Hand-over after the visit to the contract sprayer

The customer treats rice and orchard blocks too wet for a tractor. They want a battery-powered, eight-rotor crop-spraying drone that carries 92 L, with 100 kg as the rated payload. We would build 100 a year and sell it at a middle price.

What they need:
- **Spraying:** at least 20 L/min in all. The pilot sets the drop size between 80 and 350 µm in flight, without changing the flow.
- **Flying:** at least 5 minutes with a full tank, and peak thrust of at least 1.5 times the take-off weight.
- **Space:** their landing pads allow 5 m over the blade tips. For the trailer it must fold to 1.8 by 1.8 m and 1.4 m high, by one person without tools.
- **Mass:** at most 130 kg with batteries and an empty tank, so that four people can carry it.
- **Landing:** it must take a touchdown at 0.75 m/s with a full tank.
- **Surroundings:** spray chemicals, dust, sun and a daily hose-down.

It must take the battery packs that they already charge on the trailer: 67 V, 30 Ah, 600 A at most and 14 kg each. A pack is 112 wide, 305 long over its end ribs and 349 mm high with its handle. The number per flight is up to us. One person changes them without tools and lifts no pack's base above 0.8 m.

On our side: we are a small metalworking and assembly shop. We can't laminate carbon, and at this volume the money stretches to about half a dozen moulds and dies.

**Design reasoning**

## What the payload asks of rotors and packs

My mass budget is 102 kg dry with packs, but adding up the pieces gives about 116 kg, still to be weighed. I size for the heavier figure: 116 + 100 = 216 kg, or 2,120 N. Each of the eight rotors then hovers at 265 N.

A 1,422 mm propeller lifts 260 N at 1,860 rpm with 15 N m, and 470 N at 2,500 rpm with 28 N m. Peak thrust is 8 × 470 / 2,120 = 1.77 times the weight.

Hover takes 8 × 15.3 N m × 197 rad/s = 24 kW at the shafts, so about 28 kW from the packs, and spraying 1.6 kW more. One pack holds 67 V × 30 Ah = 2.0 kWh. With four fifths of it used, one pack lasts about 3.6 minutes, even with the machine 14 kg lighter, and two last 6.5. So there are two packs, in parallel.

## Fitting eight discs into 5 m and onto a trailer

| Choice | Alternative | Why it loses |
|---|---|---|
| Rotors in two planes, motors 1,525 from the centre | One plane, same propellers | Discs that just touch need motors at 1,858, so 5.14 m over the tips |
| | One plane, 1,350 propellers | Fits 5 m, but discs that just touch need motors at 1,764. The folded arm is then over 1,140 long under a pin 1,035 above the floor |
| Arms fold down | Arms fold sideways | Pins are 473 apart and arms over 900 long, so each would cross its neighbour's hinge and need its own level |
| Packs beside the legs | Packs upright on the hub | 1,102 + 349 = 1,451 mm, over the height limit |
| Spinning-disc atomisers | Pressure nozzles | Their drop size changes with pressure, and so with flow |

Four motors stand upright and four hang inverted, alternately. Neighbours are 1,167 apart, so their discs overlap, in planes 249 mm apart. The atomisers hang under the upright motors.

The tank sits in the middle, so the balance hardly shifts as it empties. Packs stand either side.

## A fold that thrust holds shut

The pin lies 37 mm below the tube's axis. Thrust lifts the arm's outer end, which presses the joint faces together above and pulls on the pin below. In flight the latch isn't what holds the arm up.

- Moment: 470 N × 0.907 m = 426 N m.
- Pin pull, with the faces bearing at the top of the 52 mm sleeve: 426 / 0.063 = 6.8 kN.
- Stub tube at the root's mouth: 470 N × 1.105 m = 519 N m on a 45 × 40 tube, 154 MPa in carbon.
- Root: about 10 kN on each pair of 8 mm dowels, top and bottom. The hub is therefore two 3 mm plates, 54 mm apart.

On the ground a hooked lever holds the arm's weight. Its hook is an arc about the lever's pivot, so the weight can't open it. It works 71 mm above the fold pin, on an eccentric pin that takes up play. A ball-lock pin keeps the lever down. The arm folds 88°, until a flat heel meets the fork's floor.

## Turning things: need against supply

| Axis | Needs | Has |
|---|---|---|
| Rotor, hover | 15.3 N m | 16 N m rated |
| Rotor, peak | 28 N m | 35 N m |
| Atomiser, 6 L/min at 15,000 rpm | 0.1 kg/s × (52 m/s)² = 270 W, 0.17 N m | 320 W, 0.18 N m |
| Each pump | 10 L/min | 12 L/min at 3 bar |

The rotors are direct-drive, so there is no gearbox to wash or grease. Two 6003 bearings sit 22 mm apart on a flanged shaft. In the upright motors a self-locking nut holds the rotor's pull. In the inverted ones the rotor pushes the shaft's shoulder, through a spacer, onto the bearing that a circlip holds.

A 0.23 kg blade with its middle near 0.3 m pulls 0.23 × 0.3 × 262² = 4.7 kN. Its 8 mm shoulder screw is held in both clamps, at 47 MPa in shear.

## Standing, landing and changing packs

Two bent hoops of 25 × 4 tube carry the hub on saddles. The same clamps hang the tank, so on the ground most of its weight reaches the legs without crossing the hub. Four posts also join the tank's roof to the hub.

Each pack slides out over a drop-down door, released by two spring plungers. At the door's far edge its base is about 0.67 m up. Rails over the pack's ribs hold it down.

## Pieces and how 100 machines a year get made

| Pieces | Material | Process, and what it asks |
|---|---|---|
| Hub plates, lid, panels | 7075-T6 bottom plate, 6061-T6 others | Laser; tabs locate the panels, a jig places the reamed holes |
| Arm and stub tubes | Carbon | Bought, cut and drilled; bonded and screwed |
| Hinge halves | 7075-T6 | Milled, pin holes reamed in line |
| Levers, tube clamps, clevises | 6061-T6 | Milled |
| Arm roots, motor bells, carriers | 6061-T6 | Turned, then milled or drilled |
| Hinge pins | 42CrMo4 | Turned |
| Motor plates | 6061-T6, 10 mm | Laser, then a drilling jig |
| Fairings, covers | PA6-GF30 | Injection moulded; one fairing mould serves all eight arms |
| Aerial ears | ASA | Injection moulded |
| Dome | PA12 | Powder printed, no tool |
| Leg hoops, rungs, ties | 6061-T6 tube | Bent or sawn |
| Skids | 7075-T6 tube | Sawn |
| Twelve equal tees | A356 | Investment cast |
| Cradles, brackets | 5052-H32 | Laser and brake |
| Tank | HDPE | Rotational moulding, even wall |
| Skid feet | EPDM | Compression moulded |
| Atomiser cans, discs | Acetal | Turned, then drilled or milled |

That makes six tools: fairing, cover, ear, tank, foot and tee. Frameless motors, controllers, blades, packs, pumps, filters, radars and avionics are bought.

## Current and liquid kept apart in the hub

Hover draws about 420 A. Two insulated copper rings in the hub share it out through two 16 mm² leads per arm. Each positive lead starts at a 150 A fuse on its ring. The leads lie in loose coils in the tubes, which pay out 70 mm as an arm folds.

Each half of the liquid system runs from sump through filter, pump and flow meter to a manifold under the hub. Hoses then enter the arm roots from below, outboard of a rubber seal. No hose enters the electronics bay.

## Building it and taking it apart

1. Build hoops, tees, rungs, ties and skids, then fit the cradles.
2. Fix the roots to the bottom plate and set it on the hoops.
3. Fit rings, boards, avionics and panels, then the top plate.
4. Hang the fitted-out tank, then screw in its filters.
5. Pin on the arms; add stalks and lid, then propellers and packs.

To remove the tank, take off the filters, uncouple hoses and leads, and undo four cross bolts and four post screws. The post screws are reached through plugged holes in the top plate. The hub stays on its legs.

## Against the brief

| Target | Verdict |
|---|---|
| 92 L | To be measured by filling |
| 100 kg payload | Thrust covers it; flight to be tested |
| 20 L/min | Pumps rated 24 at 3 bar; not shown until the pressure lost between sump and discs is worked out |
| 80 to 350 µm in flight | Disc speed sets it; to be tested |
| 5 minutes full | 6.5 estimated; to be tested |
| Thrust 1.5 × weight | 1.77 by calculation, before losses where the discs overlap; to be tested |
| 5 m over tips | Met: 4.47 m |
| Folded 1.8 × 1.8 × 1.4 m, no tools | Met: about 1.61 × 1.61 × 1.26 m; folding by one person to be tried once the dampers are in |
| 130 kg dry | About 116 kg estimated, before the changes below add to it; to be weighed |
| Packs changed by hand, below 0.8 m | Met: 0.67 m |
| Customer's own packs, 600 A at most | Drawn to fit, 306 mm between walls for 305, to be tried with a real pack; at peak (8 × 128 + 24) / 2 = 524 A each if they share evenly, to be measured |
| Landing at 0.75 m/s | Hoops estimated to yield at 0.9 m/s; to be drop-tested |
| Chemicals, dust, sun, hose-down | To be tested |
| About six moulds and dies | Met: six |
| Middle price | Not costed; pieces, tools and labour must be priced for 100 a year |

Trade-offs, and what must change:
- The pieces add up to 14 % over my own mass budget, which leaves the motors only 5 % spare torque in hover, before any loss where the discs overlap. The motors must be sized again for the hover torque of overlapping rotors, measured on a rig; larger ones add weight.
- The upright motors' nodding mode is estimated near 80 Hz. Hover excites 62 Hz, but bursts near 2,400 rpm cross the mode. The arm tubes and motor mounts must be stiffened together until, with the final motors fitted, it lies clear above 83 Hz, which 2,500 rpm excites.
- The fold stop has no buffer, so arms must be lowered by hand. Each hinge needs a damper that lets a released arm sink slowly, sized from the finished arm's weight.
- Only friction holds stowed blades, which isn't enough on the trailer. Eight red hook-and-loop straps, 1 m long, therefore come with the machine. One goes snugly round each arm and both its blades before the arm folds, and comes off once the arm is latched up again.
- With only the packs' fuses behind it, a shorted arm lead could draw 2 × 600 = 1,200 A, so each arm has a 150 A fuse at the positive ring. It passes full thrust, 28 N m × 262 rad/s × 28/24 / 67 V = 128 A, and is specified to open within 1 s at 900 A. In that time 1,200 A warms the lead by about 30 K. Still missed is a fuse known to blow before the packs cut out and stop every rotor. The packs' short-circuit current and cut-out time have to come from their supplier, and the fuse must be matched to them.
- There is no stop button. The handset disarms, and pulling both pack connectors isolates. A latching switch within reach of the packs must hold all eight controllers off during pack changes, and until whoever resets it has walked clear of the blades. No fault in it may stop the rotors in flight.

The resized motors, stiffer arms, hinge dampers and stop switch are still missed, and the model that follows has none of them, nor the straps; its arm fuses aren't yet matched to the packs. The first four and the fuse match hold up its release, because each keeps someone from being hurt.

design.py (build123d, millimetres) builds the pieces and their assembly, and ends with product, the parts list, where each made piece names the folder of its shop programs. Its other words: bodies: what moves as one, the first standing still; joins: how the copies of a body hold; joints: a tree, each at 0 in the pose drawn; stops: copies that meet at the end of a range; cables: drawn only; order: each copy with the way it comes from, and how far; show: about six seconds of the product at work; carries: the load of its use; yearly: how many are made in a year; spec: the ratings, loads, sizes and flows of such a product; drives: what moves each axis; tools: tool points with their payload; balances: it walks, flies, swims or balances. Part 1 of 4:

FILE: design.py
"""Eight-rotor spraying drone, 92 L: folding arms, rotors in two planes, four spinning-disc atomisers. The nose is -y."""
import functools
import math
from collections import defaultdict

from build123d import *


# Skeleton
PROP_D, MOTOR_R, FOLD_R, ARM_Z = 1422, 1525, 618, 1072
ARM_ANGLES = [22.5 + 45 * k for k in range(8)]  # the first motor hangs inverted, the second stands upright, and so on
TUBE_D, TUBE_BORE, TUBE_SEAT, BOND_SEAT = 45, 40, 45.1, 45.3  # stock carbon tube 45 x 40

# Hub
HUB_GAP, PLATE_T, PLATE_FLAT, PLATE_ARM_FLAT = 54, 3, 315, 328
HUB_UNDER, HUB_FLOOR = ARM_Z - HUB_GAP / 2 - PLATE_T, ARM_Z - HUB_GAP / 2
HUB_TOP = ARM_Z + HUB_GAP / 2 + PLATE_T
PANEL_R, PANEL_W, TAB_W, TAB_X, TAB_PLAY = 307, 195, 24, 55, 0.3  # the bead of sealant on seams and tabs is not drawn
ROOT_R, ROOT_L, ROOT_SQUARE, ROOT_SEAT, ROOT_BORE, ROOT_HOLE = 255, 165, 80, 65, 37, 5.2
ROOT_SCREWS = [(x, y) for x in (14, 52) for y in (-20.5, 20.5)]
ROOT_DRAIN_X, ROOT_CROSS_X, ROOT_SEAL_T = 33, 100, 8  # drain, cross screws and cable seal
ROOT_DOWELS = [(ROOT_DRAIN_X, y) for y in (-20.5, 20.5)]  # they carry the arm's moment into the plates, 9.7 kN a pair at full thrust
ROOT_DOWEL_D, ROOT_DOWEL_L, ROOT_DOWEL_SEAT, ROOT_DOWEL_HOLE = 8, 16, 7.97, 8.05
PILLARS = [(294, y) for y in (-40, 40)]  # behind each panel
LID_D, LID_T, HATCH_D, GASKET_T, LID_GAP = 440, 3, 406, 3, 2
LID_SCREW_R, LID_SPACER_D, ACCESS_HOLE, FLOOR_DRAIN_R = 212, 8, 14, 285
LOBE_R, LOBE_AT = 50, (173, 230)  # the bottom plate reaches out over the saddles
DOME_AT, DOME_H, DOME_SCREW_R = (0, -127), 123, 47
EAR_R, EAR_TIP_H, EAR_WALL, EAR_DRAFT, EAR_SCREW_Y, EAR_WAY, EAR_HOLE, EAR_PILOT = 360, 42, 3, 0.6, 31, 28, 7, 2.9
SMA_D, SMA_PITCH, SMA_FLAT, JACK_SEAT, JACK_TAIL = 6.35, 25.4 / 36, 2.75, -3.2, -15  # SMA jack, 1/4-36
EAR_L, EAR_SCREWS = EAR_R - PANEL_R - PLATE_T, [(s * EAR_SCREW_Y, -EAR_WAY) for s in (-1, 1)]
CAMERA_SCREW_X, SOCKET_SCREW_X, PACK_LEAD_Y = 25, 24, 8
PLUS_R, MINUS_R, BUS_W, BUS_T = 198, 162, 16, 5  # bus rings
POST_H = {PLUS_R: 10, MINUS_R: 20}  # the minus leads pass 11 over the plus ring
BUS_POSTS = (45, 135, 225, 315)
BUS_TOP = {r: HUB_FLOOR + h + BUS_T for r, h in POST_H.items()}
ARM_LEAD_Y, ARM_LEAD_Z = 8.5, -7
SIGNAL_WAY, SPRAY_WAY, COAX_WAY, HOSE_WAY = (-11, 8), (-7, 2), (8, 2), (2, 8)  # where the other lines lie in an arm
BOARD_L, BOARD_W, BOARD_T, BOARD_Y, STANDOFF_H = 124, 66, 1.6, 82, 10  # boards
BOARD_HOLES = [(x, y) for x in (-57, 57) for y in (-28, 28)]
BUS_PORTS = [(-38 + 17 * i, y) for y in (26, 15) for i in range(6)]  # JST PH
SPRAY_PORTS = [(-42.5 + 17 * i, -24) for i in range(6)]  # JST VH, 3 ways
METER_PORTS, PWM_PORT, BOARD_INLET = [(44, 28), (44, 20)], (20, 28), (-44, -22)
SPRAY_INLET = (-22, 24)
MODULE_X, MODULE_SCREW_Y, PAD_T = 92, 40, 5  # avionics
MOTOR_PORTS = [(s * x, s * 19) for s in (1, -1) for x in (24, 8, -8, -24)]  # on the flight controller
GLAND_AT = (72, -285)
HOSE_TEE_AT, HOSE_TEE_SCREW_X, HOSE_TEE_FLANGE, HOSE_DROP = (40, -160), 17, 5, 44  # manifolds under the hub

# Fold and latch, from the middle of the joint face
SLEEVE_D, SLEEVE_IN, SLEEVE_OUT, SLEEVE_LIP, SLEEVE_BORE = 52, 80, 74, 14, 38
PIN_Z, PIN_D, LUG_R, LUG_W, LUG_L, FORK_W, FORK_FLOOR, FOLD_ANGLE = -37, 8, 8.5, 16, 16, 34, -25.5, 88
HEEL_L, LIP_R = 15, 2
RIB_W, RIB_Z, LATCH_Z, LEVER_X, HOOK_X, DOWEL_D, DOWEL_SEAT = 12, 27, 34, 24, -12, 6, 5.97
HOOK_SEAT, HOOK_THROW, HOOK_FLATS_L = 7.5, 0.5, 3  # eccentric hook pin
LEVER_W, LEVER_L, LEVER_TOP, LEVER_WEB = 22, 144, 18, 3
SAFETY_AT, SLEEVE_SCREW_X = (-73, 43), (-53, 47)
ARM_AERIAL_R = 716

# Motor head, from the crossing of arm and shaft
TUBE_END, CLAMP_X, CLAMP_T, CLAMP_SCREW_Y, CLAMP_BOTTOM = -36, (-46, -120), 16, 28, -35
DECK_UNDER, DECK_TOP, SHELL_T, SHELL_DRAFT, SHELL_H, BOX_H, RIM_Z = 27, 37, 2.5, 2, 43, 72, 0.2
NOSE_R, NOSE_ANGLE, BOX_SEAM = 86, 50, 55
SHELL_PLAN = [(18, 83), (-22, 83), (-70, 60), (-84, 67), (-130, 67), (-140, 57)]
CARRIER_FLANGE, CARRIER_SCREW_R, COVER_SCREW_R, COVER_SCREW_ANGLES = DECK_TOP + 8, 36, 67, (60, 125, -125, -60)
ESC_X, ESC_L, ESC_W, ESC_LEAD_Y, LEAD_HOLE, LEAD_BUSH_L = -109, 44, 100, 43, 13, 5
ESC_SCREWS, ESC_SCREW_SEAT, ESC_SOCKET_X, ESC_SOCKET_Y, ESC_SOCKET_Z = [(-105, -16), (-105, 16)], 68, -92, 38, 28
FIN_X, FIN_Z, FIN_T, FIN_PITCH, FINS = (-150, -141), (30, 65), 2, 6, 15
BEARING_D, BEARING_SEAT, BEARING_BORE, BEARING_W, BEARING_Z = 35, 34.98, 17, 10, (42, 74)  # bearing 6003-2RS C3, seat N7
FLOAT_SEAT, PRELOAD_GAP = 35.02, 2  # the bearing next to the propeller slides in its seat, on a wave spring
CLIP_GROOVE_D, CLIP_GROOVE_W, CLIP_T = 37, 1.6, 1.5  # groove to DIN 472 35
STATOR_Z, STATOR_H, STATOR_D, STATOR_BORE = 58, 26, 130, 44
BELL_D, BELL_Z, BELL_SEAT, BELL_TOP, RING_D, RING_Z, RING_H = 150, 46, 99, 107, 144, 56, 30
SHAFT_END, JOURNAL_D, PROP_SCREW_R = 32.5, 17.01, 16  # journal m5
BLADE_PIVOT, BLADE_ROOT_R, BLADE_ROOT_T, BLADE_WASHER_T, PROP_CLAMP_T = 45, 18, 12, 1.5, 5
PIVOT_D, PIVOT_L, PIVOT_THREAD_L = 8, 30, 11  # shoulder screw ISO 7379 8 x 30, M6
DRAG_SPRING_D, DRAG_SPRING_H, JAW_PLAY = 16, 0.8, 0.1  # a disc spring presses the blade's washers with 330 N
JAW_HIGH = BELL_TOP + PIVOT_L - PROP_CLAMP_T
BLADE_Z = JAW_HIGH - BLADE_WASHER_T - BLADE_ROOT_T / 2
JAW_LOW = BLADE_Z - BLADE_ROOT_T / 2 - BLADE_WASHER_T - JAW_PLAY
DRAG_SPRING_Z = JAW_LOW + JAW_PLAY - DRAG_SPRING_H
# Blade stations: radius, leading edge, trailing edge, pitch angle, thickness
BLADE_ROWS = [(62, 16, -16, 0, 9), (86, 19, -20, 6, 11.5), (115, 27, -36, 13, 12), (148, 35, -55, 17, 12), (185, 39, -61, 17, 12),
              (230, 40, -57, 16, 11.5), (285, 39, -52, 14, 10.5), (350, 38, -47, 12.5, 9.5), (425, 35, -42, 10.5, 8.5), (505, 31, -37, 9, 7.5),
              (580, 26, -34, 8, 6.5), (650, 17, -32, 7, 5), (PROP_D / 2, 4, -31, 6.5, 3.5)]

# Spray stalk, from its pivot
STALK_Z, STALK_HOLE, CLEVIS_W, CLEVIS_BASE, CLEVIS_WAY, CLEVIS_SCREW_X = -83, 20.5, 50, 12, 16, 17.5
KNUCKLE_W, KNUCKLE_TOP, HOSE_SLOT_W, HOSE_SLOT_Z, DRAIN_X, WASHER_T = 30, 16, 15, -18, 40, 1.6
OUTRIGGER_T, OUTRIGGER_TOP, OUTRIGGER_SCREWS = 8, -30, [(-19.5, -19.5), (19.5, -19.5)]  # in the motor head
STEM_D, STEM_L, STEM_BORE, CAN_D, CAN_CONE, CAN_END = 34, 132, 14, 62, 162, 280
FLANGE_D, FLANGE_END, FLANGE_FLOOR, CAN_BORE, NOZZLE_R, ATOMISER_SCREW_Y = 70, 286, -265, 54.4, 22.5, 12.5
CAN_SCREW_Z, CAN_SCREW_ANGLES, ATOMISER_SCREW_SEAT = -272, (90, 210, 330), -277
DISC_D, DISC_TOP, DISC_WELL, DISC_UNDER = 66, -288, -292, -297
GROOVES, GROOVE_W, GROOVE_DEPTH, SPINDLE_D, SPINDLE_FLATS = 24, 2, 2, 8, 6

# Undercarriage
LEG_D, LEG_WALL, LEG_SEAT, LEG_SPLAY, HOOP_Y, HOOP_Z, HOOP_BEND = 25, 4, 25.1, 8, 238, 1020, 100  # stock tube 25 x 4
SKID_X, SKID_Z, SKID_L, SKID_WALL, RUNG_Z, TIE_Y, TIE_WALL = 464, 25, 896, 3, 357, 160, 2
TEE_D, TEE_RUN, TEE_BRANCH, TEE_STOP, TEE_EAR, TEE_SCREWS, SLIT = 31, 56, 46, 15, 8, [(-20, 21), (20, 21)], 2
TEE_KEEL = 17
FOOT_D, FOOT_L, FOOT_SOCKET, FOOT_BORE = 50, 52, 42, 24.2
SADDLE_T, SADDLE_W, SADDLE_BOLT_Y = 20, 52, 19
LINK_W, LINK_SLOT, LINK_BOLT_Z, LINK_EYE, LINK_BASE = 20, 11, -36, 8, 8  # z from the hoop's axis
COLLAR_T, COLLAR_FLAT, COLLAR_SCREW_Y, COLLAR_AT = 10, 17, 18, (5, 165)

# Cradle and pack: x outward from the legs, z up along them
CRADLE_Z, CRADLE_H, CRADLE_OUT, CRADLE_HALF = 632, 172, 117, 153
TRAY_T, SHEET_T, K_FACTOR = 2, 3, 0.38  # a bend's inner radius is the sheet's thickness
DOOR_PIVOT, DOOR_LOCK, DOOR_PLAY, DOOR_BUSH_D, DOOR_BUSH_L = (103, 14), (103, 160), 0.5, 8, 4  # door hinge
PLUNGER_SEAT, PLUNGER_KNURL, PLUNGER_D, PLUNGER_HOLE, PLUNGER_STROKE = 8.3, 8.4, 6.35, 6.6, 8
RUNNER_T, RUNNER_W, RUNNER_Y, RUNNER_FROM = TRAY_T, 20, 128, 12  # on the open door they lie level with the tray's floor
RAIL_T, RAIL_PLAY, RAIL_SCREWS = 6, 0.4, [(25, 158), (80, 158)]  # rails over the pack's ribs hold it down
TRAY_SCREWS = [(y, z) for y in (-140, 140) for z in (68, 158)]
PACK_IN, PACK_L, PACK_H, PACK_PAD_T, PACK_RIB_TOP = 7, 292, 325, 25, 145

# Tank. Rows: height, half width, half length
TANK_ROWS = [(560, 175, 122), (624, 228, 233), (745, 272, 277), (932, 272, 277)]
TANK_WALL, TANK_R, TANK_FLOOR, TANK_TOP = 5, 16, TANK_ROWS[0][0], TANK_ROWS[-1][0]
TANK_SLOPE = math.degrees(math.atan2(TANK_ROWS[2][2] - TANK_ROWS[1][2], TANK_ROWS[2][0] - TANK_ROWS[1][0]))
COLUMN_W, COLUMN_Y, COLUMN_Z, BAFFLE_Y = 110, -372, 672, 95
SHOULDER_AT, NECK_TILT, SHOULDER_D = (0, -387, 966), 24, 155
FILLER_THREAD, DRAIN_THREAD, NECK_H, NECK_PITCH, NECK_WALL, CAP_SEAL_T = 110, 84, 24, 3, 8, 2
BOSS_D, BOSS_H, HANGER_X, TANK_POST_AT, FILTER_AT, LEVEL_AT = 46, 12, 200, (188, 144), (130, -82), (-55, -170)
BREATHER_AT, PORT_THREAD_L, SEAL_DEPTH, INSERT_D, INSERT_FLANGE = (55, 120), 11, 1.5, 9.5, 2  # breather and seals
PUMP_AT, BRACKET_HOLES, RADAR_HOLES = (185, -305, 602), [(-16, 55), (16, 55), (0, 105)], [(x, y) for x in (-38, 38) for y in (-16, 16)]
PUMP_PLUG_AT, PUMP_PLUG_L, METER_NUT_L = (115, -312, 835), 45, 8
FRONT_INSERTS = [(s * x, z) for s in (-1, 1) for x, z in ((125, 798), (125, 878), (190, 878))]  # for accessories
SLOPE_INSERTS = [(x, up) for x in (-180, -130) for up in (16, 96)]
FRONT_RADAR_Z, REAR_RADAR_AT, TERRAIN_AT = 716, (-20, 850), (130, 325, 800)  # rear and terrain radar

PITCH = {3: 0.5, 4: 0.7, 5: 0.8, 6: 1, 8: 1.25}
REAM_RUN_OUT = 2
CUT, KEEP = Mode.SUBTRACT, Mode.INTERSECT
SIDE, FLIP = Plane.XZ, Rot(180, 0, 0)


def sin(a): return math.sin(math.radians(a))
def cos(a): return math.cos(math.radians(a))
def tan(a): return math.tan(math.radians(a))


def polar(r, angle, across=0):
    return r * cos(angle) - across * sin(angle), r * sin(angle) + across * cos(angle)


def circle_of(r, count, first=0):
    return [polar(r, first + 360 * k / count) for k in range(count)]


def corners_of(x, y):
    return [(x, y), (-x, y), (-x, -y), (x, -y)]


def opposed(x, y):
    return [(x, y), (-x, -y)]


def leg_x(z):
    return SKID_X - (z - SKID_Z) * tan(LEG_SPLAY)


# Features. Each works on the part that is being built.

def outline(points, plane=Plane.XY):
    """A polygon; a third number rounds that corner."""
    with BuildSketch(plane) as sketch:
        with BuildLine():
            Polyline(*[p[:2] for p in points], close=True)
        make_face()
        for x, y, r in (p for p in points if len(p) == 3):
            fillet(sketch.vertices().sort_by_distance((x, y, 0))[0], r)
    return sketch.sketch


def prism(points, start, end, plane=Plane.XY, mode=Mode.ADD):
    extrude(outline(points, plane.offset(start)), end - start, dir=plane.z_dir, mode=mode)


def block(x0, x1, y0, y1, z0, z1, r=0, mode=Mode.ADD):
    prism([(x, y, r) if r else (x, y) for x, y in ((x0, y0), (x1, y0), (x1, y1), (x0, y1))], z0, z1, mode=mode)


def turned(points, mode=Mode.ADD):
    revolve(outline(points, Plane.XZ), Axis.Z, mode=mode)


def rod(d, start, end, at=((0, 0),), plane=Plane.XY, mode=Mode.ADD):
    with BuildSketch(plane.offset(start)) as sketch:
        with Locations(*at):
            Circle(d / 2)
    extrude(sketch.sketch, end - start, dir=plane.z_dir, mode=mode)


def bore(d, start, end, at=((0, 0),), plane=Plane.XY):
    rod(d, start, end, at, plane, CUT)


def blind_thread(d, mouth, end, at=((0, 0),), plane=Plane.XY):
    """A tapped hole, its core drilled three pitches deeper."""
    bore(d, mouth, end, at, plane)
    bore(d - PITCH[d], end, end + math.copysign(3 * PITCH[d], end - mouth), at, plane)


def blind_ream(d, mouth, end, at=((0, 0),), plane=Plane.XY):
    """A reamed hole, its pilot drilled deeper."""
    bore(d, mouth, end, at, plane)
    bore(round(d - 0.25, 1), end, end + math.copysign(REAM_RUN_OUT, end - mouth), at, plane)


def mirrored(half):
    """A closed outline from its half at x > 0."""
    return half + [(-p[0], *p[1:]) for p in reversed(half)]


def ring(outside, inside, height):
    with BuildPart() as part:
        rod(outside, 0, height)
        bore(inside, 0, height)
    return part.part


def allowance(t, angle=90):
    return math.radians(abs(angle)) * (1 + K_FACTOR) * t


def folded(flat, bends, t):
    """Sheet metal from its flat. A bend is (where it starts, the way to its flange, angle); outer flanges come first."""
    sheet = Solid.extrude(flat.face(), (0, 0, t))
    for start, way, angle in bends:
        start, way = Vector(start), Vector(way)
        root = Plane(start, z_dir=way)
        axis = Axis(start + (0, 0, 2 * t if angle > 0 else -t), way.cross(Vector(0, 0, angle)))
        base, flange = sheet.split(root, Keep.BOTTOM), sheet.split(root.offset(allowance(t, angle)), Keep.TOP)
        edge = next(f for f in base.faces().filter_by(root) if abs((f.center() - start).dot(way)) < 1e-6)
        with BuildPart() as part:
            add(base)
            add(Solid.revolve(edge, abs(angle), axis))
            add(flange.translate(-way * allowance(t, angle)).rotate(axis, abs(angle)))
        sheet = part.part.solid()
    return part.part


# Hub

def hub_plate(lobes=()):
    """What both plates share."""
    with BuildSketch() as sketch:
        RegularPolygon(PLATE_FLAT, 8, major_radius=False, rotation=22.5)
        RegularPolygon(PLATE_ARM_FLAT, 8, major_radius=False, mode=KEEP)
        for at in lobes:
            with Locations(at):
                Circle(LOBE_R)
        with PolarLocations(PANEL_R + PLATE_T / 2, 8), Locations(*opposed(0, TAB_X)):
            Rectangle(PLATE_T + TAB_PLAY, TAB_W + TAB_PLAY, mode=CUT)
        with PolarLocations(ROOT_R, 8, ARM_ANGLES[0]), Locations(*ROOT_SCREWS):
            Circle(ROOT_HOLE / 2, mode=CUT)
        with PolarLocations(ROOT_R, 8, ARM_ANGLES[0]), Locations(*ROOT_DOWELS):
            Circle(ROOT_DOWEL_HOLE / 2, mode=CUT)
    return sketch.sketch


STANDOFFS = [(x, y + s * BOARD_Y) for s in (-1, 1) for x, y in BOARD_HOLES]
PILLAR_SCREWS = [polar(r, angle, y) for angle in range(0, 360, 45) for r, y in PILLARS]
HOSE_TEE_SCREWS = [(x + s * HOSE_TEE_SCREW_X, y) for x, y in opposed(*HOSE_TEE_AT) for s in (-1, 1)]
ROOT_DRAINS = circle_of(ROOT_R + ROOT_DRAIN_X, 8, ARM_ANGLES[0])
SADDLE_BOLTS = [(x, y + s * SADDLE_BOLT_Y) for x, y in corners_of(HANGER_X, HOOP_Y) for s in (-1, 1)]


def make_bottom_plate():
    with BuildPart() as part:
        extrude(hub_plate(corners_of(*LOBE_AT)), PLATE_T)
        bore(5.5, 0, PLATE_T, SADDLE_BOLTS)
        bore(6.6, 0, PLATE_T, corners_of(*TANK_POST_AT))
        bore(4.2, 0, PLATE_T, STANDOFFS)
        bore(3, 0, PLATE_T, [polar(r, a) for r in (PLUS_R, MINUS_R) for a in BUS_POSTS])
        bore(3, 0, PLATE_T, corners_of(MODULE_X, MODULE_SCREW_Y))
        bore(20, 0, PLATE_T, opposed(*GLAND_AT))
        bore(3, 0, PLATE_T, PILLAR_SCREWS + HOSE_TEE_SCREWS)
        bore(LEAD_HOLE, 0, PLATE_T, ROOT_DRAINS)
        bore(5, 0, PLATE_T, circle_of(FLOOR_DRAIN_R, 4))  # drains
    return part.part


def make_top_plate():
    with BuildPart() as part:
        extrude(hub_plate(), PLATE_T)
        bore(HATCH_D, 0, PLATE_T)
        bore(5.4, 0, PLATE_T, circle_of(LID_SCREW_R, 8, 22.5))  # for clinch nuts M4
        bore(3.4, 0, PLATE_T, PILLAR_SCREWS)
        bore(ACCESS_HOLE, 0, PLATE_T, corners_of(*TANK_POST_AT))  # a key reaches the screws of the tank's posts
    return part.part


def make_lid():
    with BuildPart() as part:
        rod(LID_D, 0, LID_T)
        bore(4.5, 0, LID_T, circle_of(LID_SCREW_R, 8, 22.5))
        bore(4, 0, LID_T, [Vector(DOME_AT) + p for p in circle_of(DOME_SCREW_R, 3, 90)])
        bore(14, 0, LID_T, [DOME_AT])
    return part.part


def make_lid_gasket():
    with BuildPart() as part:
        add(ring(LID_D - 2, HATCH_D + 2, GASKET_T))
        bore(LID_SPACER_D, 0, GASKET_T, circle_of(LID_SCREW_R, 8, 22.5))
    return part.part


def make_tail_panel():
    with BuildPart() as part:
        with BuildSketch() as sketch:
            Rectangle(PANEL_W, HUB_GAP)
            with Locations(*opposed(TAB_X, 0)):
                Rectangle(TAB_W, HUB_GAP + 2 * PLATE_T)
            rows = sketch.vertices().group_by(Axis.Y)
            chamfer(rows[0] + rows[-1], 1)
        extrude(amount=PLATE_T)
    return part.part


def make_nose_panel():
    with BuildPart() as part:
        add(make_tail_panel())
        bore(12, 0, PLATE_T)
        bore(3.4, 0, PLATE_T, opposed(CAMERA_SCREW_X, 0))
    return part.part


def make_side_panel():
    with BuildPart() as part:
        add(make_tail_panel())
        block(-17, 17, -9, 9, 0, PLATE_T, 4, CUT)
        bore(3.4, 0, PLATE_T, opposed(SOCKET_SCREW_X, 0))
    return part.part


def make_corner_panel():
    top = HUB_TOP - ARM_Z
    with BuildPart() as part:
        add(make_tail_panel())
        bore(EAR_HOLE, 0, PLATE_T, [(0, top - EAR_WAY)])
        bore(4, 0, PLATE_T, [(y, top + z) for y, z in EAR_SCREWS])
    return part.part


def ear_body(wall):
    """An ear's outside, or with a wall the room inside it, which is open toward the panel."""
    root, tip, foot = 38 - wall, 18 - wall, HUB_FLOOR + 0.2 - HUB_TOP + wall
    with BuildPart() as part:
        prism([(-EAR_L, -root), (2 - EAR_L, -root), (tip, 0.7 * wall - 14, 14 - wall), (tip, 14 - 0.7 * wall, 14 - wall), (2 - EAR_L, root), (-EAR_L, root)], foot, 0)
        prism([(-EAR_L, foot), (18, wall - EAR_TIP_H), (18, foot)], -40, 40, SIDE, CUT)
        block(-EAR_L, PLATE_FLAT + 0.5 - EAR_R, -40, 40, -PLATE_T - 0.2, 0, mode=CUT)
        if wall:
            prism([(-EAR_L, 0), *[(x, JACK_SEAT - (x - 3) * tan(EAR_DRAFT)) for x in (-EAR_L, 18)], (18, 0)], -40, 40, SIDE, CUT)
            with BuildSketch(Plane.YZ.offset(-EAR_L)), Locations(*EAR_SCREWS):
                Circle(3.5)
            extrude(amount=EAR_L, taper=-EAR_DRAFT, mode=CUT)
    return part.part


def jack_shank(play, start, end):
    """The jack's thread, with the flat that keeps it from turning."""
    with BuildPart() as part:
        rod(SMA_D + play, start, end)
        block(SMA_FLAT + play / 2, SMA_D, -SMA_D, SMA_D, start, end, mode=CUT)
    return part.part


def make_aerial_ear():
    """The jack goes in from the back with its lead."""
    with BuildPart() as part:
        add(ear_body(0))
        add([ear_body(EAR_WALL), jack_shank(0.25, JACK_SEAT - 1, 0)], mode=CUT)
        with BuildSketch(Plane.YZ.offset(-EAR_L)), Locations(*EAR_SCREWS):
            Circle(EAR_PILOT / 2)
        extrude(amount=12, taper=EAR_DRAFT, mode=CUT)
    return part.part


def make_dome():
    with BuildPart() as part:
        turned([(41, 0), (58, 0), (58, 7, 3), (53, 10), (53, 16), (55, 19), (53, 22), (50, DOME_H, 9), (0, DOME_H),
                (0, DOME_H - 2), (48, DOME_H - 2, 7), (51, 20), (41, 12)])
        bore(2.8, 0, 12, circle_of(DOME_SCREW_R, 3, 90))
    return part.part


def bus_terminals(r, side):
    """Radius, bearing and offset of the lugs on a ring: eight arms, two packs, two boards."""
    return [(r, a, side * ARM_LEAD_Y) for a in ARM_ANGLES] + [(r, a, side * PACK_LEAD_Y) for a in (0, 180, 270, 90)]


def bus_ring(r, side):
    with BuildPart() as part:
        add(ring(2 * r + BUS_W, 2 * r - BUS_W, BUS_T))
        bore(5, 0, BUS_T, [polar(*t) for t in bus_terminals(r, side)])
        bore(3.4, 0, BUS_T, [polar(r, a) for a in BUS_POSTS])
    return part.part


def make_plus_ring(): return bus_ring(PLUS_R, 1)
def make_minus_ring(): return bus_ring(MINUS_R, -1)


def make_power_board():
    with BuildPart() as part:
        block(-BOARD_L / 2, BOARD_L / 2, -BOARD_W / 2, BOARD_W / 2, 0, BOARD_T)
        bore(3.2, 0, BOARD_T, BOARD_HOLES)
    return part.part


def make_spray_board(): return make_power_board()


def make_damping_pad():
    with BuildPart() as part:
        block(-34, 34, -24, 24, 0, PAD_T, 4)
    return part.part


# Arm

ROOT_PROFILE = [(ROOT_BORE / 2 + 1, 0), (38.5, 0), (38.5, ROOT_SQUARE), (24.5, ROOT_L), (BOND_SEAT / 2 + 0.5, ROOT_L),
                (BOND_SEAT / 2, ROOT_L - 0.5), (BOND_SEAT / 2, ROOT_SEAT), (ROOT_BORE / 2, ROOT_SEAT), (ROOT_BORE / 2, 1)]


def make_arm_root():
    """Square between the plates, running out round onto the tube. The arm lies along z."""
    half = HUB_GAP / 2
    with BuildPart() as part:
        turned(ROOT_PROFILE)
        block(-half, half, -half, half, 0, ROOT_L, mode=KEEP)
        for s in (-1, 1):
            blind_thread(5, s * half, s * (half - 11), [(y, x) for x, y in ROOT_SCREWS], SIDE)
            blind_ream(ROOT_DOWEL_SEAT, s * half, s * (half + PLATE_T - ROOT_DOWEL_L), [(y, x) for x, y in ROOT_DOWELS], SIDE)
        bore(LEAD_HOLE + 1, 0, half, [(0, ROOT_DRAIN_X)], SIDE)  # the hose comes in here, and what runs down the arm goes out
        bore(4, -half, half, [(0, ROOT_CROSS_X)], Plane.YZ)  # two screws clock the tube and back up its bond
    return part.part


def carbon_tube(start, end, screw_x):
    with BuildPart() as part:
        rod(TUBE_D, start, end, plane=Plane.YZ)
        bore(TUBE_BORE, start, end, plane=Plane.YZ)
        bore(3.2, -TUBE_D, TUBE_D, [(screw_x, 0)], SIDE)
    return part.part


def make_stub_tube():
    with BuildPart() as part:
        add(carbon_tube(ROOT_R + ROOT_SEAT - FOLD_R, -SLEEVE_LIP, SLEEVE_SCREW_X[0]))
        bore(4.1, -TUBE_D, TUBE_D, [(ROOT_R + ROOT_CROSS_X - FOLD_R, 0)], SIDE)
    return part.part


def make_arm_tube():
    with BuildPart() as part:
        add(carbon_tube(SLEEVE_LIP, MOTOR_R + TUBE_END - FOLD_R, SLEEVE_SCREW_X[1]))
        bore(6, 0, -TUBE_D, [(ARM_AERIAL_R - FOLD_R, 0)])  # drain and aerial lead
        bore(4.1, -TUBE_D, TUBE_D, [(MOTOR_R + CLAMP_X[1] - FOLD_R, 0)])  # clocks the head either way up
    return part.part


def sleeve_bores(end, screw_x):
    """The tube's socket, and a rounded lip for the leads to slide over when the arm folds."""
    way = math.copysign(1, end)
    seat, lip = BOND_SEAT / 2, SLEEVE_BORE / 2
    revolve(outline([(-way, 0), (-way, seat), (0, seat), (0, lip, LIP_R), (way * SLEEVE_LIP, lip), (way * SLEEVE_LIP, seat),
                     (end - way / 2, seat), (end, seat + 0.5), (end, 0)]), Axis.X, mode=CUT)
    bore(3, -SLEEVE_D, SLEEVE_D, [(screw_x, 0)], SIDE)


def blend(width, side, start, end):
    """The radii with which a rib or lug of that width rises from the sleeve's top (1) or underside (-1)."""
    radius = 8.5
    y = width / 2 + radius
    z = math.sqrt((SLEEVE_D / 2 + radius) ** 2 - y ** 2)
    with BuildSketch(Plane.YZ.offset(start)) as sketch:
        add(outline([(0, 0), (y, side * z), (y, side * 40), (-y, side * 40), (-y, side * z)]))
        with Locations((y, side * z), (-y, side * z)):
            Circle(radius, mode=CUT)
        Rectangle(SLEEVE_D, 2 * min(z, RIB_Z), mode=KEEP)
    extrude(sketch.sketch, end - start, dir=(1, 0, 0))


def make_inner_hinge():
    low, high, post = PIN_Z - LUG_R, PIN_Z + LUG_R, LATCH_Z + LEVER_TOP - LEVER_WEB
    with BuildPart() as part:
        rod(SLEEVE_D, -SLEEVE_IN, 0, plane=Plane.YZ)
        blend(RIB_W, 1, -SLEEVE_IN, 0)
        blend(FORK_W, -1, -LUG_L, 0)
        prism([(0, 20), (0, 41), (-20, 41, 6), (-20, RIB_Z, 4.5), (-66, RIB_Z, 4.5), (-66, post), (-SLEEVE_IN, post), (-SLEEVE_IN, 20)],
              -RIB_W / 2, RIB_W / 2, SIDE)
        prism([(0, -15), (0, high), (LUG_R, high, 6.5), (LUG_R, low, 6.5), (-7, low, 6), (-LUG_L, -33), (-LUG_L, -15)], -FORK_W / 2, FORK_W / 2, SIDE)
        block(-SLEEVE_IN, 10, -LUG_W / 2 - 0.1, LUG_W / 2 + 0.1, low, FORK_FLOOR, mode=CUT)
        sleeve_bores(-SLEEVE_IN, SLEEVE_SCREW_X[0])
        bore(PIN_D, -20, 20, [(0, PIN_Z)], SIDE)
        bore(HOOK_SEAT, -10, 10, [(HOOK_X, LATCH_Z - HOOK_THROW)], SIDE)
        bore(4, HOOK_X, 0, [(0, LATCH_Z - HOOK_THROW)], Plane.YZ)
        bore(5.3, -10, 10, [SAFETY_AT], SIDE)
    return part.part


def make_outer_hinge():
    low, high, reach = PIN_Z - LUG_R, PIN_Z + LUG_R, FORK_FLOOR - PIN_Z
    # The heel is a flat that lies on the fork's floor when the arm is folded
    toe, heel = -(reach - LUG_R * cos(FOLD_ANGLE)) / sin(FOLD_ANGLE), Vector(0, PIN_Z) + polar(-HEEL_L, FOLD_ANGLE, reach)
    with BuildPart() as part:
        rod(SLEEVE_D, 0, SLEEVE_OUT, plane=Plane.YZ)
        blend(RIB_W, 1, 0, SLEEVE_OUT)
        blend(LUG_W, -1, 0, LUG_L)
        prism([(0, 20), (0, RIB_Z), (LEVER_X - 7, RIB_Z, 4.5), (LEVER_X - 7, 41, 6), (LEVER_X + 7, 41, 6), (LEVER_X + 7, RIB_Z, 4.5),
               (SLEEVE_OUT, RIB_Z), (SLEEVE_OUT, 20)], -RIB_W / 2, RIB_W / 2, SIDE)
        prism([(0, -15), (0, high), (toe, high, 9), (heel.X, heel.Y), (heel.X + 5, heel.Y), (7, low, 6), (LUG_L, -33), (LUG_L, -15)],
              -LUG_W / 2, LUG_W / 2, SIDE)
        sleeve_bores(SLEEVE_OUT, SLEEVE_SCREW_X[1])
        bore(PIN_D + 2, -10, 10, [(0, PIN_Z)], SIDE)
        bore(DOWEL_SEAT, -10, 10, [(LEVER_X, LATCH_Z)], SIDE)
    return part.part


PIN_GROOVE = -FORK_W - 0.2
PIN_PROFILE = [(0, 2.5), (5.5, 2.5), (6, 2), (6, 0), (PIN_D / 2 - 0.02, 0), (PIN_D / 2 - 0.02, -37), (3.4, -37.6), (0, -37.6)]


def make_hinge_pin():
    with BuildPart() as part:
        turned(PIN_PROFILE)
        turned([(3, PIN_GROOVE), (5, PIN_GROOVE), (5, PIN_GROOVE - 0.75), (3, PIN_GROOVE - 0.75)], CUT)  # groove for DIN 6799 6
    return part.part


def make_hook_pin():
    """Turned by its flats, it moves its ends half a millimetre either way and takes up the latch's play; a set screw holds it."""
    end = LEVER_W / 2
    with BuildPart() as part:
        rod(HOOK_SEAT - 0.04, -RIB_W / 2, RIB_W / 2)
        rod(DOWEL_D, -end, end + HOOK_FLATS_L, [(0, HOOK_THROW)])
        for s in (-1, 1):
            block(s * 2, s * 4, -4, 4, end, end + HOOK_FLATS_L, mode=CUT)
    return part.part


def make_latch_lever():
    """A channel over the ribs. Its hook is an arc about the pivot, so that the arm's weight can't open it."""
    hook, under = LEVER_X - HOOK_X + DOWEL_D / 2, LEVER_TOP - LEVER_WEB
    with BuildPart() as part:
        prism([(LATCH_Z - RIB_Z, LEVER_TOP), (-LEVER_L, LEVER_TOP, 2), (-LEVER_L, 11, 2), (-108, 3.5), (-52, 3.5, 4), (-47, -6.5, 2),
               (LATCH_Z - RIB_Z, -6.5, 6.5)], -LEVER_W / 2, LEVER_W / 2, SIDE)
        with BuildSketch(SIDE):
            Circle(hook)
            Circle(hook - 7, mode=CUT)
            Rectangle(hook + 1, 10, align=Align.MAX, mode=KEEP)
            with Locations((3.5 - hook, 0)):
                Circle(3.5)
            with Locations((-19, -4)):
                RectangleRounded(14, 18, 4)
        extrude(amount=LEVER_W, both=True, mode=CUT)
        prism([(1 - hook, -1), (-1.2 - hook, -7), (1 - hook, -7)], -LEVER_W, LEVER_W, SIDE, CUT)  # the lead-in draws the joint shut
        block(-LEVER_L, 10, -RIB_W / 2 - 0.2, RIB_W / 2 + 0.2, -10, under, mode=CUT)
        bore(DOWEL_D + 0.05, -12, 12, plane=SIDE)
        bore(5.1, -12, 12, [(SAFETY_AT[0] - LEVER_X, SAFETY_AT[1] - LATCH_Z)], SIDE)
    return part.part


# Motor head

CLAMP_SLIT, COLLAR_SLIT = 7, 3


def slit_clamp(half, seat, thickness, screw, screw_y, slit):
    """A collar along x that two screws hold to a plate; the one at +y also draws the slit shut."""
    with BuildPart() as part:
        prism(mirrored(half), -thickness / 2, thickness / 2, Plane.YZ)
        bore(seat, -thickness, thickness, plane=Plane.YZ)
        bore(screw + 0.5, half[-1][1], slit + 1, opposed(0, screw_y))
        blind_thread(screw, slit + 1, slit - 2.4 * screw + 1, opposed(0, screw_y))
        block(-thickness, thickness, 0, seat, slit, slit + SLIT, mode=CUT)
    return part.part


def make_tube_clamp():
    with BuildPart() as part:
        add(slit_clamp([(11, CLAMP_BOTTOM, 6), (34, -12, 6), (34, DECK_UNDER)], TUBE_SEAT, CLAMP_T, 5, CLAMP_SCREW_Y, CLAMP_SLIT))
        blind_thread(4, CLAMP_BOTTOM, CLAMP_BOTTOM + 7)
        bore(4, 0, DECK_UNDER)
        bore(5, -CLAMP_T, CLAMP_T, OUTRIGGER_SCREWS, Plane.YZ)
    return part.part


COVER_SCREWS = [polar(COVER_SCREW_R, a) for a in COVER_SCREW_ANGLES]
CLAMP_SCREWS = [(x, s * CLAMP_SCREW_Y) for x in CLAMP_X for s in (-1, 1)]


def make_motor_plate():
    t = DECK_TOP - DECK_UNDER
    half = [(44, 64, 8), (-44, 62, 8), (-68, 48, 8), (-92, 60, 6), (-131, 60, 10)]
    with BuildPart() as part:
        prism(half + [(x, -y, r) for x, y, r in reversed(half)], 0, t)
        bore(46, 0, t)
        for s in (-1, 1):
            block(-24, 22, s * 38, s * 56, 0, t, 6, CUT)
            bore(LEAD_HOLE, 0, t, [(ESC_X, s * ESC_LEAD_Y)])
            block(ESC_SOCKET_X - 5, ESC_SOCKET_X + 5, s * ESC_SOCKET_Y - 12, s * ESC_SOCKET_Y + 12, 0, t, 3, CUT)
        bore(5.5, 0, t, circle_of(CARRIER_SCREW_R, 4, 45))
        bore(4, 0, t, COVER_SCREWS + ESC_SCREWS)
        with Locations(*[(x, y, t) for x, y in CLAMP_SCREWS]):
            CounterSinkHole(2.75, 5.6, counter_sink_angle=90)
    return part.part


def shell_plan(z, inset):
    nose = polar(NOSE_R, NOSE_ANGLE)
    with BuildSketch(Plane.XY.offset(z)) as sketch:
        with BuildLine():
            Polyline(nose, *SHELL_PLAN, *[(x, -y) for x, y in reversed(SHELL_PLAN)], (nose[0], -nose[1]))
            ThreePointArc((nose[0], -nose[1]), (NOSE_R, 0), nose)
        make_face()
        offset(amount=-inset - 0.1 - abs(z) * tan(SHELL_DRAFT), kind=Kind.INTERSECTION)
    return sketch.sketch


def fairing_body(wall):
    """The faceted tub under the tube, or with a wall the room inside it."""
    with BuildPart() as part:
        loft([shell_plan(-RIM_Z, wall), shell_plan(-SHELL_H - 1, wall)], ruled=True)
        prism(mirrored([(23 - 0.4 * wall, wall - SHELL_H), (37 - 0.6 * wall, 0.85 * wall - 29), (90, 1.1 * wall - 8), (90, 1)]), -150, 100, Plane.YZ, KEEP)
        prism([(66 - 1.2 * wall, -SHELL_H - 2), (90 - 1.2 * wall, -10), (100, -10), (100, -SHELL_H - 2)], -90, 90, SIDE, CUT)
        for x in CLAMP_X:  # screw wells
            with Locations((x, 0, -SHELL_H)):
                Cone(5.5 + wall, 5 + wall, SHELL_H + CLAMP_BOTTOM - SHELL_T + wall, align=(Align.CENTER, Align.CENTER, Align.MIN), mode=CUT)
    return part.part


def make_motor_fairing():
    with BuildPart() as part:
        add(fairing_body(0))
        add(fairing_body(SHELL_T), mode=CUT)
        bore(TUBE_D + 1, -145, -130, plane=Plane.YZ)
        bore(STALK_HOLE, -SHELL_H, -30)
        bore(4.5, -SHELL_H, -30, [(x, 0) for x in CLAMP_X])
    return part.part


def make_stalk_fairing():
    """The same moulding, drilled for the clevis and to drain."""
    with BuildPart() as part:
        add(make_motor_fairing())
        bore(5.5, -SHELL_H, -30, opposed(CLEVIS_SCREW_X, 0))
        bore(3, -SHELL_H, -30, [(DRAIN_X, 0)])
    return part.part


def box_plan(z, inset):
    i = inset + z * tan(SHELL_DRAFT)
    half = [(-77 - i, 52 - 0.4 * i), (-88 - 0.4 * i, 66 - i), (-129.5 + 0.4 * i, 66 - i), (-139 + i, 56.5 - 0.4 * i)]
    return outline(half + [(x, -y) for x, y in reversed(half)], Plane.XY.offset(z))


def cover_body(wall):
    """The deck round the motor and the collar round the controller, or with a wall the room inside them."""
    with BuildPart() as part:
        loft([shell_plan(RIM_Z, wall), shell_plan(32 - 0.3 * wall, wall), shell_plan(SHELL_H - wall, 8 + 0.5 * wall)], ruled=True)
        loft([box_plan(20, wall), box_plan(BOX_SEAM, wall)], ruled=True)
        prism([(70 - 1.3 * wall, SHELL_H + 2), (90 - 1.3 * wall, 20), (100, 20), (100, SHELL_H + 2)], -90, 90, SIDE, CUT)
    return part.part


def make_motor_cover():
    with BuildPart() as part:
        add(cover_body(0))
        add(cover_body(SHELL_T), mode=CUT)
        with Locations(*[(x, y, DECK_TOP) for x, y in COVER_SCREWS]):
            Cone(4, 4.3, SHELL_H - DECK_TOP - 1, align=(Align.CENTER, Align.CENTER, Align.MIN))
        bore(TUBE_D + 1, -145, -130, plane=Plane.YZ)
        bore(122, DECK_TOP, SHELL_H)
        bore(4.5, DECK_TOP, SHELL_H, COVER_SCREWS)
    return part.part


STATOR_TOP, PRELOAD_Z = STATOR_Z + STATOR_H, BEARING_Z[1] - PRELOAD_GAP
CARRIER_PROFILE = [(BEARING_D / 2 + 0.5, DECK_TOP), (43, DECK_TOP), (43, CARRIER_FLANGE), (25, CARRIER_FLANGE), (25, STATOR_Z),
                   (STATOR_BORE / 2 - 0.02, STATOR_Z), (STATOR_BORE / 2 - 0.02, STATOR_TOP - 1), (STATOR_BORE / 2 - 0.6, STATOR_TOP),
                   (BEARING_D / 2 + 0.5, STATOR_TOP), (FLOAT_SEAT / 2, STATOR_TOP - 0.5), (FLOAT_SEAT / 2, PRELOAD_Z), (15.5, PRELOAD_Z),
                   (15.5, BEARING_Z[0] + BEARING_W), (BEARING_SEAT / 2, BEARING_Z[0] + BEARING_W), (BEARING_SEAT / 2, DECK_TOP + 0.5)]


def make_stator_carrier():
    with BuildPart() as part:
        turned(CARRIER_PROFILE)
        bore(CLIP_GROOVE_D, BEARING_Z[0] - CLIP_GROOVE_W, BEARING_Z[0])
        bore(5, DECK_TOP, CARRIER_FLANGE, circle_of(CARRIER_SCREW_R, 4, 45))
    return part.part


SHAFT_RELIEF = BEARING_Z[0] - 1.8
SHAFT_PROFILE = [(0, SHAFT_END), (7.7, SHAFT_END), (JOURNAL_D / 2, SHAFT_END + 0.8), (JOURNAL_D / 2, STATOR_TOP), (11, STATOR_TOP),
                 (11, BELL_SEAT - 8), (22, BELL_SEAT - 8), (22, BELL_SEAT), (8.98, BELL_SEAT), (8.98, BELL_TOP + 3.5), (8.5, BELL_TOP + 4), (0, BELL_TOP + 4)]


def make_motor_shaft():
    with BuildPart() as part:
        turned(SHAFT_PROFILE)  # M17 x 1 for the self-locking nut; the pilot centres bell and clamp
        turned([(7.7, SHAFT_RELIEF), (9, SHAFT_RELIEF), (9, SHAFT_RELIEF + 2), (7.7, SHAFT_RELIEF + 2)], CUT)
        bore(5, BELL_SEAT - 8, BELL_SEAT, circle_of(PROP_SCREW_R, 4, 45))
    return part.part


SPACER_L = BEARING_Z[1] - BEARING_Z[0] - BEARING_W
SPACER_PROFILE = [(8.7, 0), (11, 0), (11, SPACER_L), (8.7, SPACER_L)]


def make_bearing_spacer():
    with BuildPart() as part:
        turned(SPACER_PROFILE)
    return part.part


BELL_PROFILE = [(RING_D / 2 + 0.5, BELL_Z), (BELL_D / 2, BELL_Z), (BELL_D / 2, 92), (72, 95), (60, 97), (58, 103), (28, 103), (26, BELL_TOP),
                (9, BELL_TOP), (9, BELL_SEAT + 0.5), (9.5, BELL_SEAT), (54, BELL_SEAT), (57, 93), (69, 91), (69, RING_Z + RING_H),
                (RING_D / 2 + 0.02, RING_Z + RING_H), (RING_D / 2 + 0.02, BELL_Z + 1)]


def make_motor_bell():
    with BuildPart() as part:
        turned(BELL_PROFILE)
        with BuildSketch(Plane.XY.offset(90)):
            for k in range(6):
                SlotArc(CenterArc((0, 0), 59, 60 * k + 15, 30, mode=Mode.PRIVATE), 10)
        extrude(amount=20, mode=CUT)
        bore(5.5, BELL_SEAT, BELL_TOP, circle_of(PROP_SCREW_R, 4, 45))
        bore(14, BELL_SEAT, BELL_TOP, opposed(BLADE_PIVOT, 0))  # room for the blades' nuts
    return part.part


def clamp_plan(z):
    with BuildSketch(Plane.XY.offset(z)) as sketch:
        SlotCenterToCenter(2 * BLADE_PIVOT, 2 * BLADE_ROOT_R + 2)
    return sketch.sketch


def make_lower_blade_clamp():
    with BuildPart() as part:
        extrude(clamp_plan(BELL_TOP), JAW_LOW - BELL_TOP)
        half = BLADE_PIVOT - BLADE_ROOT_R - 0.3  # spaces the clamps, and stops a blade just past 90 degrees
        block(-half, half, -BLADE_ROOT_R - 1, BLADE_ROOT_R + 1, JAW_LOW, JAW_HIGH)
        bore(18, BELL_TOP, JAW_HIGH)
        bore(5.5, BELL_TOP, JAW_HIGH, circle_of(PROP_SCREW_R, 4, 45))
        bore(PIVOT_D, BELL_TOP, JAW_LOW, opposed(BLADE_PIVOT, 0))
        bore(DRAG_SPRING_D + 0.5, DRAG_SPRING_Z, JAW_LOW, opposed(BLADE_PIVOT, 0))
    return part.part


def make_upper_blade_clamp():
    with BuildPart() as part:
        extrude(clamp_plan(0), PROP_CLAMP_T)
        bore(14, 0, PROP_CLAMP_T, [(0, 0), *opposed(27, 0)])
        bore(5.5, 0, PROP_CLAMP_T, circle_of(PROP_SCREW_R, 4, 45))
        bore(PIVOT_D, 0, PROP_CLAMP_T, opposed(BLADE_PIVOT, 0))
    return part.part


def blade_section(r, lead, trail, pitch, thickness):
    """Upper and lower points of a cambered aerofoil, from the leading edge back."""
    upper, lower = [], []
    for f in (0, 0.01, 0.05, 0.15, 0.3, 0.5, 0.75, 1):
        y = lead + (trail - lead) * f
        z = y * tan(pitch) + 0.12 * (lead - trail) * f * (1 - f)
        half = 1.3 * thickness * math.sqrt(f) * (1 - f) + 0.5 * f
        upper.append((r - BLADE_PIVOT, y, z + half))
        lower.append((r - BLADE_PIVOT, y, z - half))
    return upper, lower


@functools.cache
def make_upper_blade():
    """Turns anticlockwise from above. Its 1.2 mm carbon skins, foam core and solid shank are drawn as one body"""
    sections = []
    for row in BLADE_ROWS:
        upper, lower = blade_section(*row)
        skin = Edge.make_spline([Vector(p) for p in upper[::-1] + lower[1:]], parameters=[0, 13, 29, 45, 61, 78, 90, 100, 110, 122, 139, 155, 171, 187, 200])
        sections.append(Face(Wire([skin, Edge.make_line(lower[-1], upper[-1])])))
    with BuildPart() as part:
        loft(sections)
        with BuildSketch():
            Circle(BLADE_ROOT_R)
            Rectangle(24, 2 * BLADE_ROOT_R, align=(Align.MIN, Align.CENTER))
        extrude(amount=BLADE_ROOT_T / 2, both=True)
        bore(10, -BLADE_ROOT_T, BLADE_ROOT_T)
    return part.part


def make_lower_blade():
    with BuildPart() as part:
        add(mirror(make_upper_blade(), Plane.XZ, mode=Mode.PRIVATE))
    return part.part


# Spray stalk

def make_stalk_outrigger():
    """Leads a knock on the stalk past the fairing into the tube clamp."""
    start, floor = CLAMP_X[0] + CLAMP_T / 2, SHELL_T - SHELL_H
    with BuildPart() as part:
        prism(mirrored([(20, floor), (26, -34), (26, -14)]), start, start + OUTRIGGER_T, Plane.YZ)
        block(start, CLEVIS_W / 2, -20, 20, floor, OUTRIGGER_TOP)
        bore(TUBE_D + 1, start, 0, plane=Plane.YZ)
        bore(5.3, start, 0, OUTRIGGER_SCREWS, Plane.YZ)
        bore(CLEVIS_WAY, floor, OUTRIGGER_TOP)
        bore(5, floor, OUTRIGGER_TOP, opposed(CLEVIS_SCREW_X, 0))
    return part.part


def make_stalk_clevis():
    half, top = CLEVIS_W / 2, -SHELL_H - STALK_Z
    with BuildPart() as part:
        block(-half, half, -half, half, 0, top)
        rod(CLEVIS_W, -half, half, plane=SIDE)
        block(-half, half, -KNUCKLE_W / 2 - 0.03, KNUCKLE_W / 2 + 0.03, -half, top - CLEVIS_BASE, mode=CUT)
        bore(CLEVIS_WAY, 0, top)
        bore(5.5, 0, top, opposed(CLEVIS_SCREW_X, 0))
        bore(6.2, -half, half, plane=SIDE)
    return part.part


STEM_PROFILE = [(STEM_BORE / 2, KNUCKLE_TOP), (STEM_D / 2, KNUCKLE_TOP), (STEM_D / 2, -STEM_L), (12, -STEM_L), (12, -STEM_L - 19),
                (11, -STEM_L - 20), (STEM_BORE / 2, -STEM_L - 20)]


def make_stalk_stem():
    with BuildPart() as part:
        turned(STEM_PROFILE)  # M24 x 1.5
        turned([(10.8, -STEM_L), (13, -STEM_L), (13, -STEM_L - 3), (10.8, -STEM_L - 3)], CUT)
        for s in (-1, 1):
            block(-20, 20, s * KNUCKLE_W / 2, s * 20, -34, 20, mode=CUT)
        block(-20, 20, -HOSE_SLOT_W / 2, HOSE_SLOT_W / 2, HOSE_SLOT_Z, KNUCKLE_TOP, mode=CUT)  # hose and lead bend here when the stalk folds
        bore(6, -20, 20, plane=SIDE)
    return part.part


CAN_PROFILE = [(12, -STEM_L), (STEM_D / 2 + 1, -STEM_L), (CAN_D / 2, -CAN_CONE), (CAN_D / 2, -CAN_END), (CAN_BORE / 2 + 0.5, -CAN_END),
               (CAN_BORE / 2, 0.5 - CAN_END), (CAN_BORE / 2, -CAN_CONE - 2), (20, -STEM_L - 18), (12, -STEM_L - 18)]
CAN_SCREWS = [Plane((0, 0, CAN_SCREW_Z), (0, 0, 1), polar(1, a)) for a in CAN_SCREW_ANGLES]


def make_atomiser_can():
    with BuildPart() as part:
        turned(CAN_PROFILE)  # M24 x 1.5 above
        for plane in CAN_SCREWS:
            bore(3.4, 0, CAN_D, plane=plane)
    return part.part


SPIGOT_R = CAN_BORE / 2 - 0.05
FLANGE_PROFILE = [(5, 6 - FLANGE_END), (11, 6 - FLANGE_END), (17, -FLANGE_END), (FLANGE_D / 2, -FLANGE_END), (FLANGE_D / 2, -CAN_END - 2),
                  (FLANGE_D / 2 - 2, -CAN_END), (SPIGOT_R, -CAN_END), (SPIGOT_R, FLANGE_FLOOR - 0.5), (SPIGOT_R - 0.5, FLANGE_FLOOR), (5, FLANGE_FLOOR)]
JET_D, JET_R, JET_ANGLE = 4, 14, 45
JET = Plane((JET_R, 0, 3 - FLANGE_END), (0, 1, 0), (cos(JET_ANGLE), 0, sin(JET_ANGLE)))
JET_L = (NOZZLE_R - JET_R) / cos(JET_ANGLE)

def make_atomiser_flange():
    """It draws straight out of the can with motor and nozzle. The liquid cools it, and leaves it aimed at the disc's middle."""
    with BuildPart() as part:
        turned(FLANGE_PROFILE)
        bore(3.4, -FLANGE_END, FLANGE_FLOOR, opposed(0, ATOMISER_SCREW_Y))
        bore(6.5, -FLANGE_END, ATOMISER_SCREW_SEAT, opposed(0, ATOMISER_SCREW_Y))
        blind_thread(6, FLANGE_FLOOR, FLANGE_FLOOR - 9, [(NOZZLE_R, 0)])
        bore(JET_D, -1, JET_L, plane=JET)
        bore(3, -FLANGE_END, FLANGE_FLOOR, [(-NOZZLE_R, 0)])  # drain
        for plane in CAN_SCREWS:
            blind_thread(3, SPIGOT_R, SPIGOT_R - 7.5, plane=plane)
    return part.part


DISC_LIP = DISC_TOP - GROOVE_DEPTH - 0.6
DISC_PROFILE = [(0, DISC_WELL), (12, DISC_WELL), (16, DISC_TOP), (DISC_D / 2, DISC_TOP), (DISC_D / 2, DISC_LIP), (12, DISC_UNDER), (0, DISC_UNDER)]


def spindle_flats(play, z):
    with BuildSketch(Plane.XY.offset(z)) as sketch:
        Circle((SPINDLE_D - play) / 2)
        Rectangle(2 * SPINDLE_D, SPINDLE_FLATS - play, mode=KEEP)
        fillet(sketch.vertices(), 1.5)
    return sketch.sketch


def make_atomiser_disc():
    """The well spreads the liquid all round; the grooves bring it up to speed and shed it from a thin lip."""
    with BuildPart() as part:
        turned(DISC_PROFILE)
        with Locations((0, 0, DISC_TOP)), PolarLocations(DISC_D / 2 - 10, GROOVES):
            Box(22, GROOVE_W, 2 * GROOVE_DEPTH, mode=CUT)
        extrude(spindle_flats(0, DISC_UNDER), DISC_WELL - DISC_UNDER, mode=CUT)
    return part.part


# Undercarriage

LEG_END_Z = SKID_Z + TEE_STOP * cos(LEG_SPLAY)
RUNG_L, TIE_L = 2 * (HOOP_Y - TEE_STOP), 2 * round(leg_x(RUNG_Z) - TEE_STOP)


def make_leg_hoop():
    with BuildPart() as part:
        with BuildLine(SIDE) as path:
            FilletPolyline(*mirrored([(leg_x(LEG_END_Z), LEG_END_Z - HOOP_Z), (leg_x(HOOP_Z), 0)]), radius=HOOP_BEND)
        with BuildSketch(Plane(path.wire() @ 0, z_dir=path.wire() % 0)):
            Circle(LEG_D / 2)
            Circle(LEG_D / 2 - LEG_WALL, mode=CUT)
        sweep(path=path.wire())
    return part.part


def make_skid(): return ring(LEG_D, LEG_D - 2 * SKID_WALL, SKID_L)
def make_rung(): return ring(LEG_D, LEG_D - 2 * LEG_WALL, RUNG_L)
def make_cross_tie(): return ring(LEG_D, LEG_D - 2 * TIE_WALL, TIE_L)


def tee_body():
    with BuildPart() as part:
        rod(TEE_D + 1, -TEE_RUN / 2, TEE_RUN / 2, plane=Plane.YZ)
        rod(TEE_D, 0, TEE_BRANCH)
        prism(mirrored([(26, 0), (26, 27, 6)]), -4, 4, SIDE)
        rod(8.5, -TEE_EAR, TEE_EAR, TEE_SCREWS, SIDE)
        block(-TEE_RUN / 2, TEE_RUN / 2, -5, 5, -TEE_KEEL, 0)
    return part.part


def tee_branch_room(top):
    with BuildPart() as part:
        rod(LEG_SEAT, TEE_STOP, top)
        rod(LEG_D - 2 * TIE_WALL, 0, TEE_STOP)
        block(-TEE_RUN / 2, TEE_RUN / 2, -SLIT / 2, SLIT / 2, 0, top)
    return part.part


def tee_casting():
    with BuildPart() as part:
        add(tee_body())
        bore(LEG_SEAT, -TEE_RUN, TEE_RUN, plane=Plane.YZ)
        add(tee_branch_room(TEE_BRANCH), mode=CUT)
    return part.part


def make_tube_tee():
    """Wraps round the through tube; two screws across its slit shut it on both tubes."""
    with BuildPart() as part:
        add(tee_casting())
        bore(4.5, 0, TEE_EAR, TEE_SCREWS, SIDE)
        bore(4, -TEE_EAR, 0, TEE_SCREWS, SIDE)
    return part.part


def make_skid_foot():
    r, end = FOOT_D / 2, FOOT_L - FOOT_SOCKET
    grooves = [p for z in (-27, -10) for p in ((r, z - 1, 1.5), (r - 5, z), (r - 5, z + 3), (r, z + 4, 1.5))]
    with BuildPart() as part:
        turned([(FOOT_BORE / 2, -FOOT_SOCKET), (r, -FOOT_SOCKET, 4), *grooves, (r, end, 4), (10, end), (10, 0), (FOOT_BORE / 2, 0)])
    return part.part


def make_hoop_saddle():
    with BuildPart() as part:
        block(-SADDLE_T / 2, SADDLE_T / 2, -SADDLE_W / 2, SADDLE_W / 2, 0.5, HUB_UNDER - HOOP_Z)
        bore(LEG_D, -SADDLE_T, SADDLE_T, plane=Plane.YZ)
        bore(5.5, 0, 30, opposed(0, SADDLE_BOLT_Y))
    return part.part


BOSS_TOP = TANK_TOP + BOSS_H
HANGER_FOOT = BOSS_TOP - HOOP_Z


def make_tank_hanger():
    """The saddle's cap, with a tongue for the tank's link."""
    tongue = LINK_SLOT / 2 - 0.1
    with BuildPart() as part:
        prism(mirrored([(tongue, LINK_BOLT_Z - LINK_EYE, 2), (tongue, -22, 5.5), (SADDLE_W / 2, -22, 3), (SADDLE_W / 2, -0.5)]), -SADDLE_T / 2, SADDLE_T / 2, Plane.YZ)
        bore(LEG_D, -SADDLE_T, SADDLE_T, plane=Plane.YZ)
        blind_thread(5, -0.5, -12.5, opposed(0, SADDLE_BOLT_Y))
        bore(6.2, -LINK_W, LINK_W, [(0, LINK_BOLT_Z)], SIDE)
    return part.part


LINK_FLOOR = LINK_BOLT_Z - LINK_EYE - 5


def make_tank_link():
    """A fork that stays on the tank. With its cross bolt out, the tank comes away and the hub stays on the legs."""
    top = LINK_BOLT_Z + LINK_EYE
    with BuildPart() as part:
        prism(mirrored([(LINK_W / 2, HANGER_FOOT), (LINK_W / 2, top, 2), (LINK_SLOT / 2, top, 1), (LINK_SLOT / 2, LINK_FLOOR, 4.5)]), -SADDLE_T / 2, SADDLE_T / 2, Plane.YZ)
        bore(10.5, top, HANGER_FOOT + LINK_BASE)
        bore(6.6, top, HANGER_FOOT)
        bore(6.2, -LINK_W, LINK_W, [(0, LINK_BOLT_Z)], SIDE)
    return part.part


POST_L = HUB_UNDER - BOSS_TOP
POST_PROFILE = [(0, -8), (2.4, -8), (3, -7.4), (3, 0), (6, 0), (6, POST_L), (0, POST_L)]


def make_tank_post():
    with BuildPart() as part:
        turned(POST_PROFILE)
        turned([(2.3, 0), (4, 0), (4, -1.5), (2.3, -1.5)], CUT)
        blind_thread(6, POST_L, POST_L - 15)
    return part.part
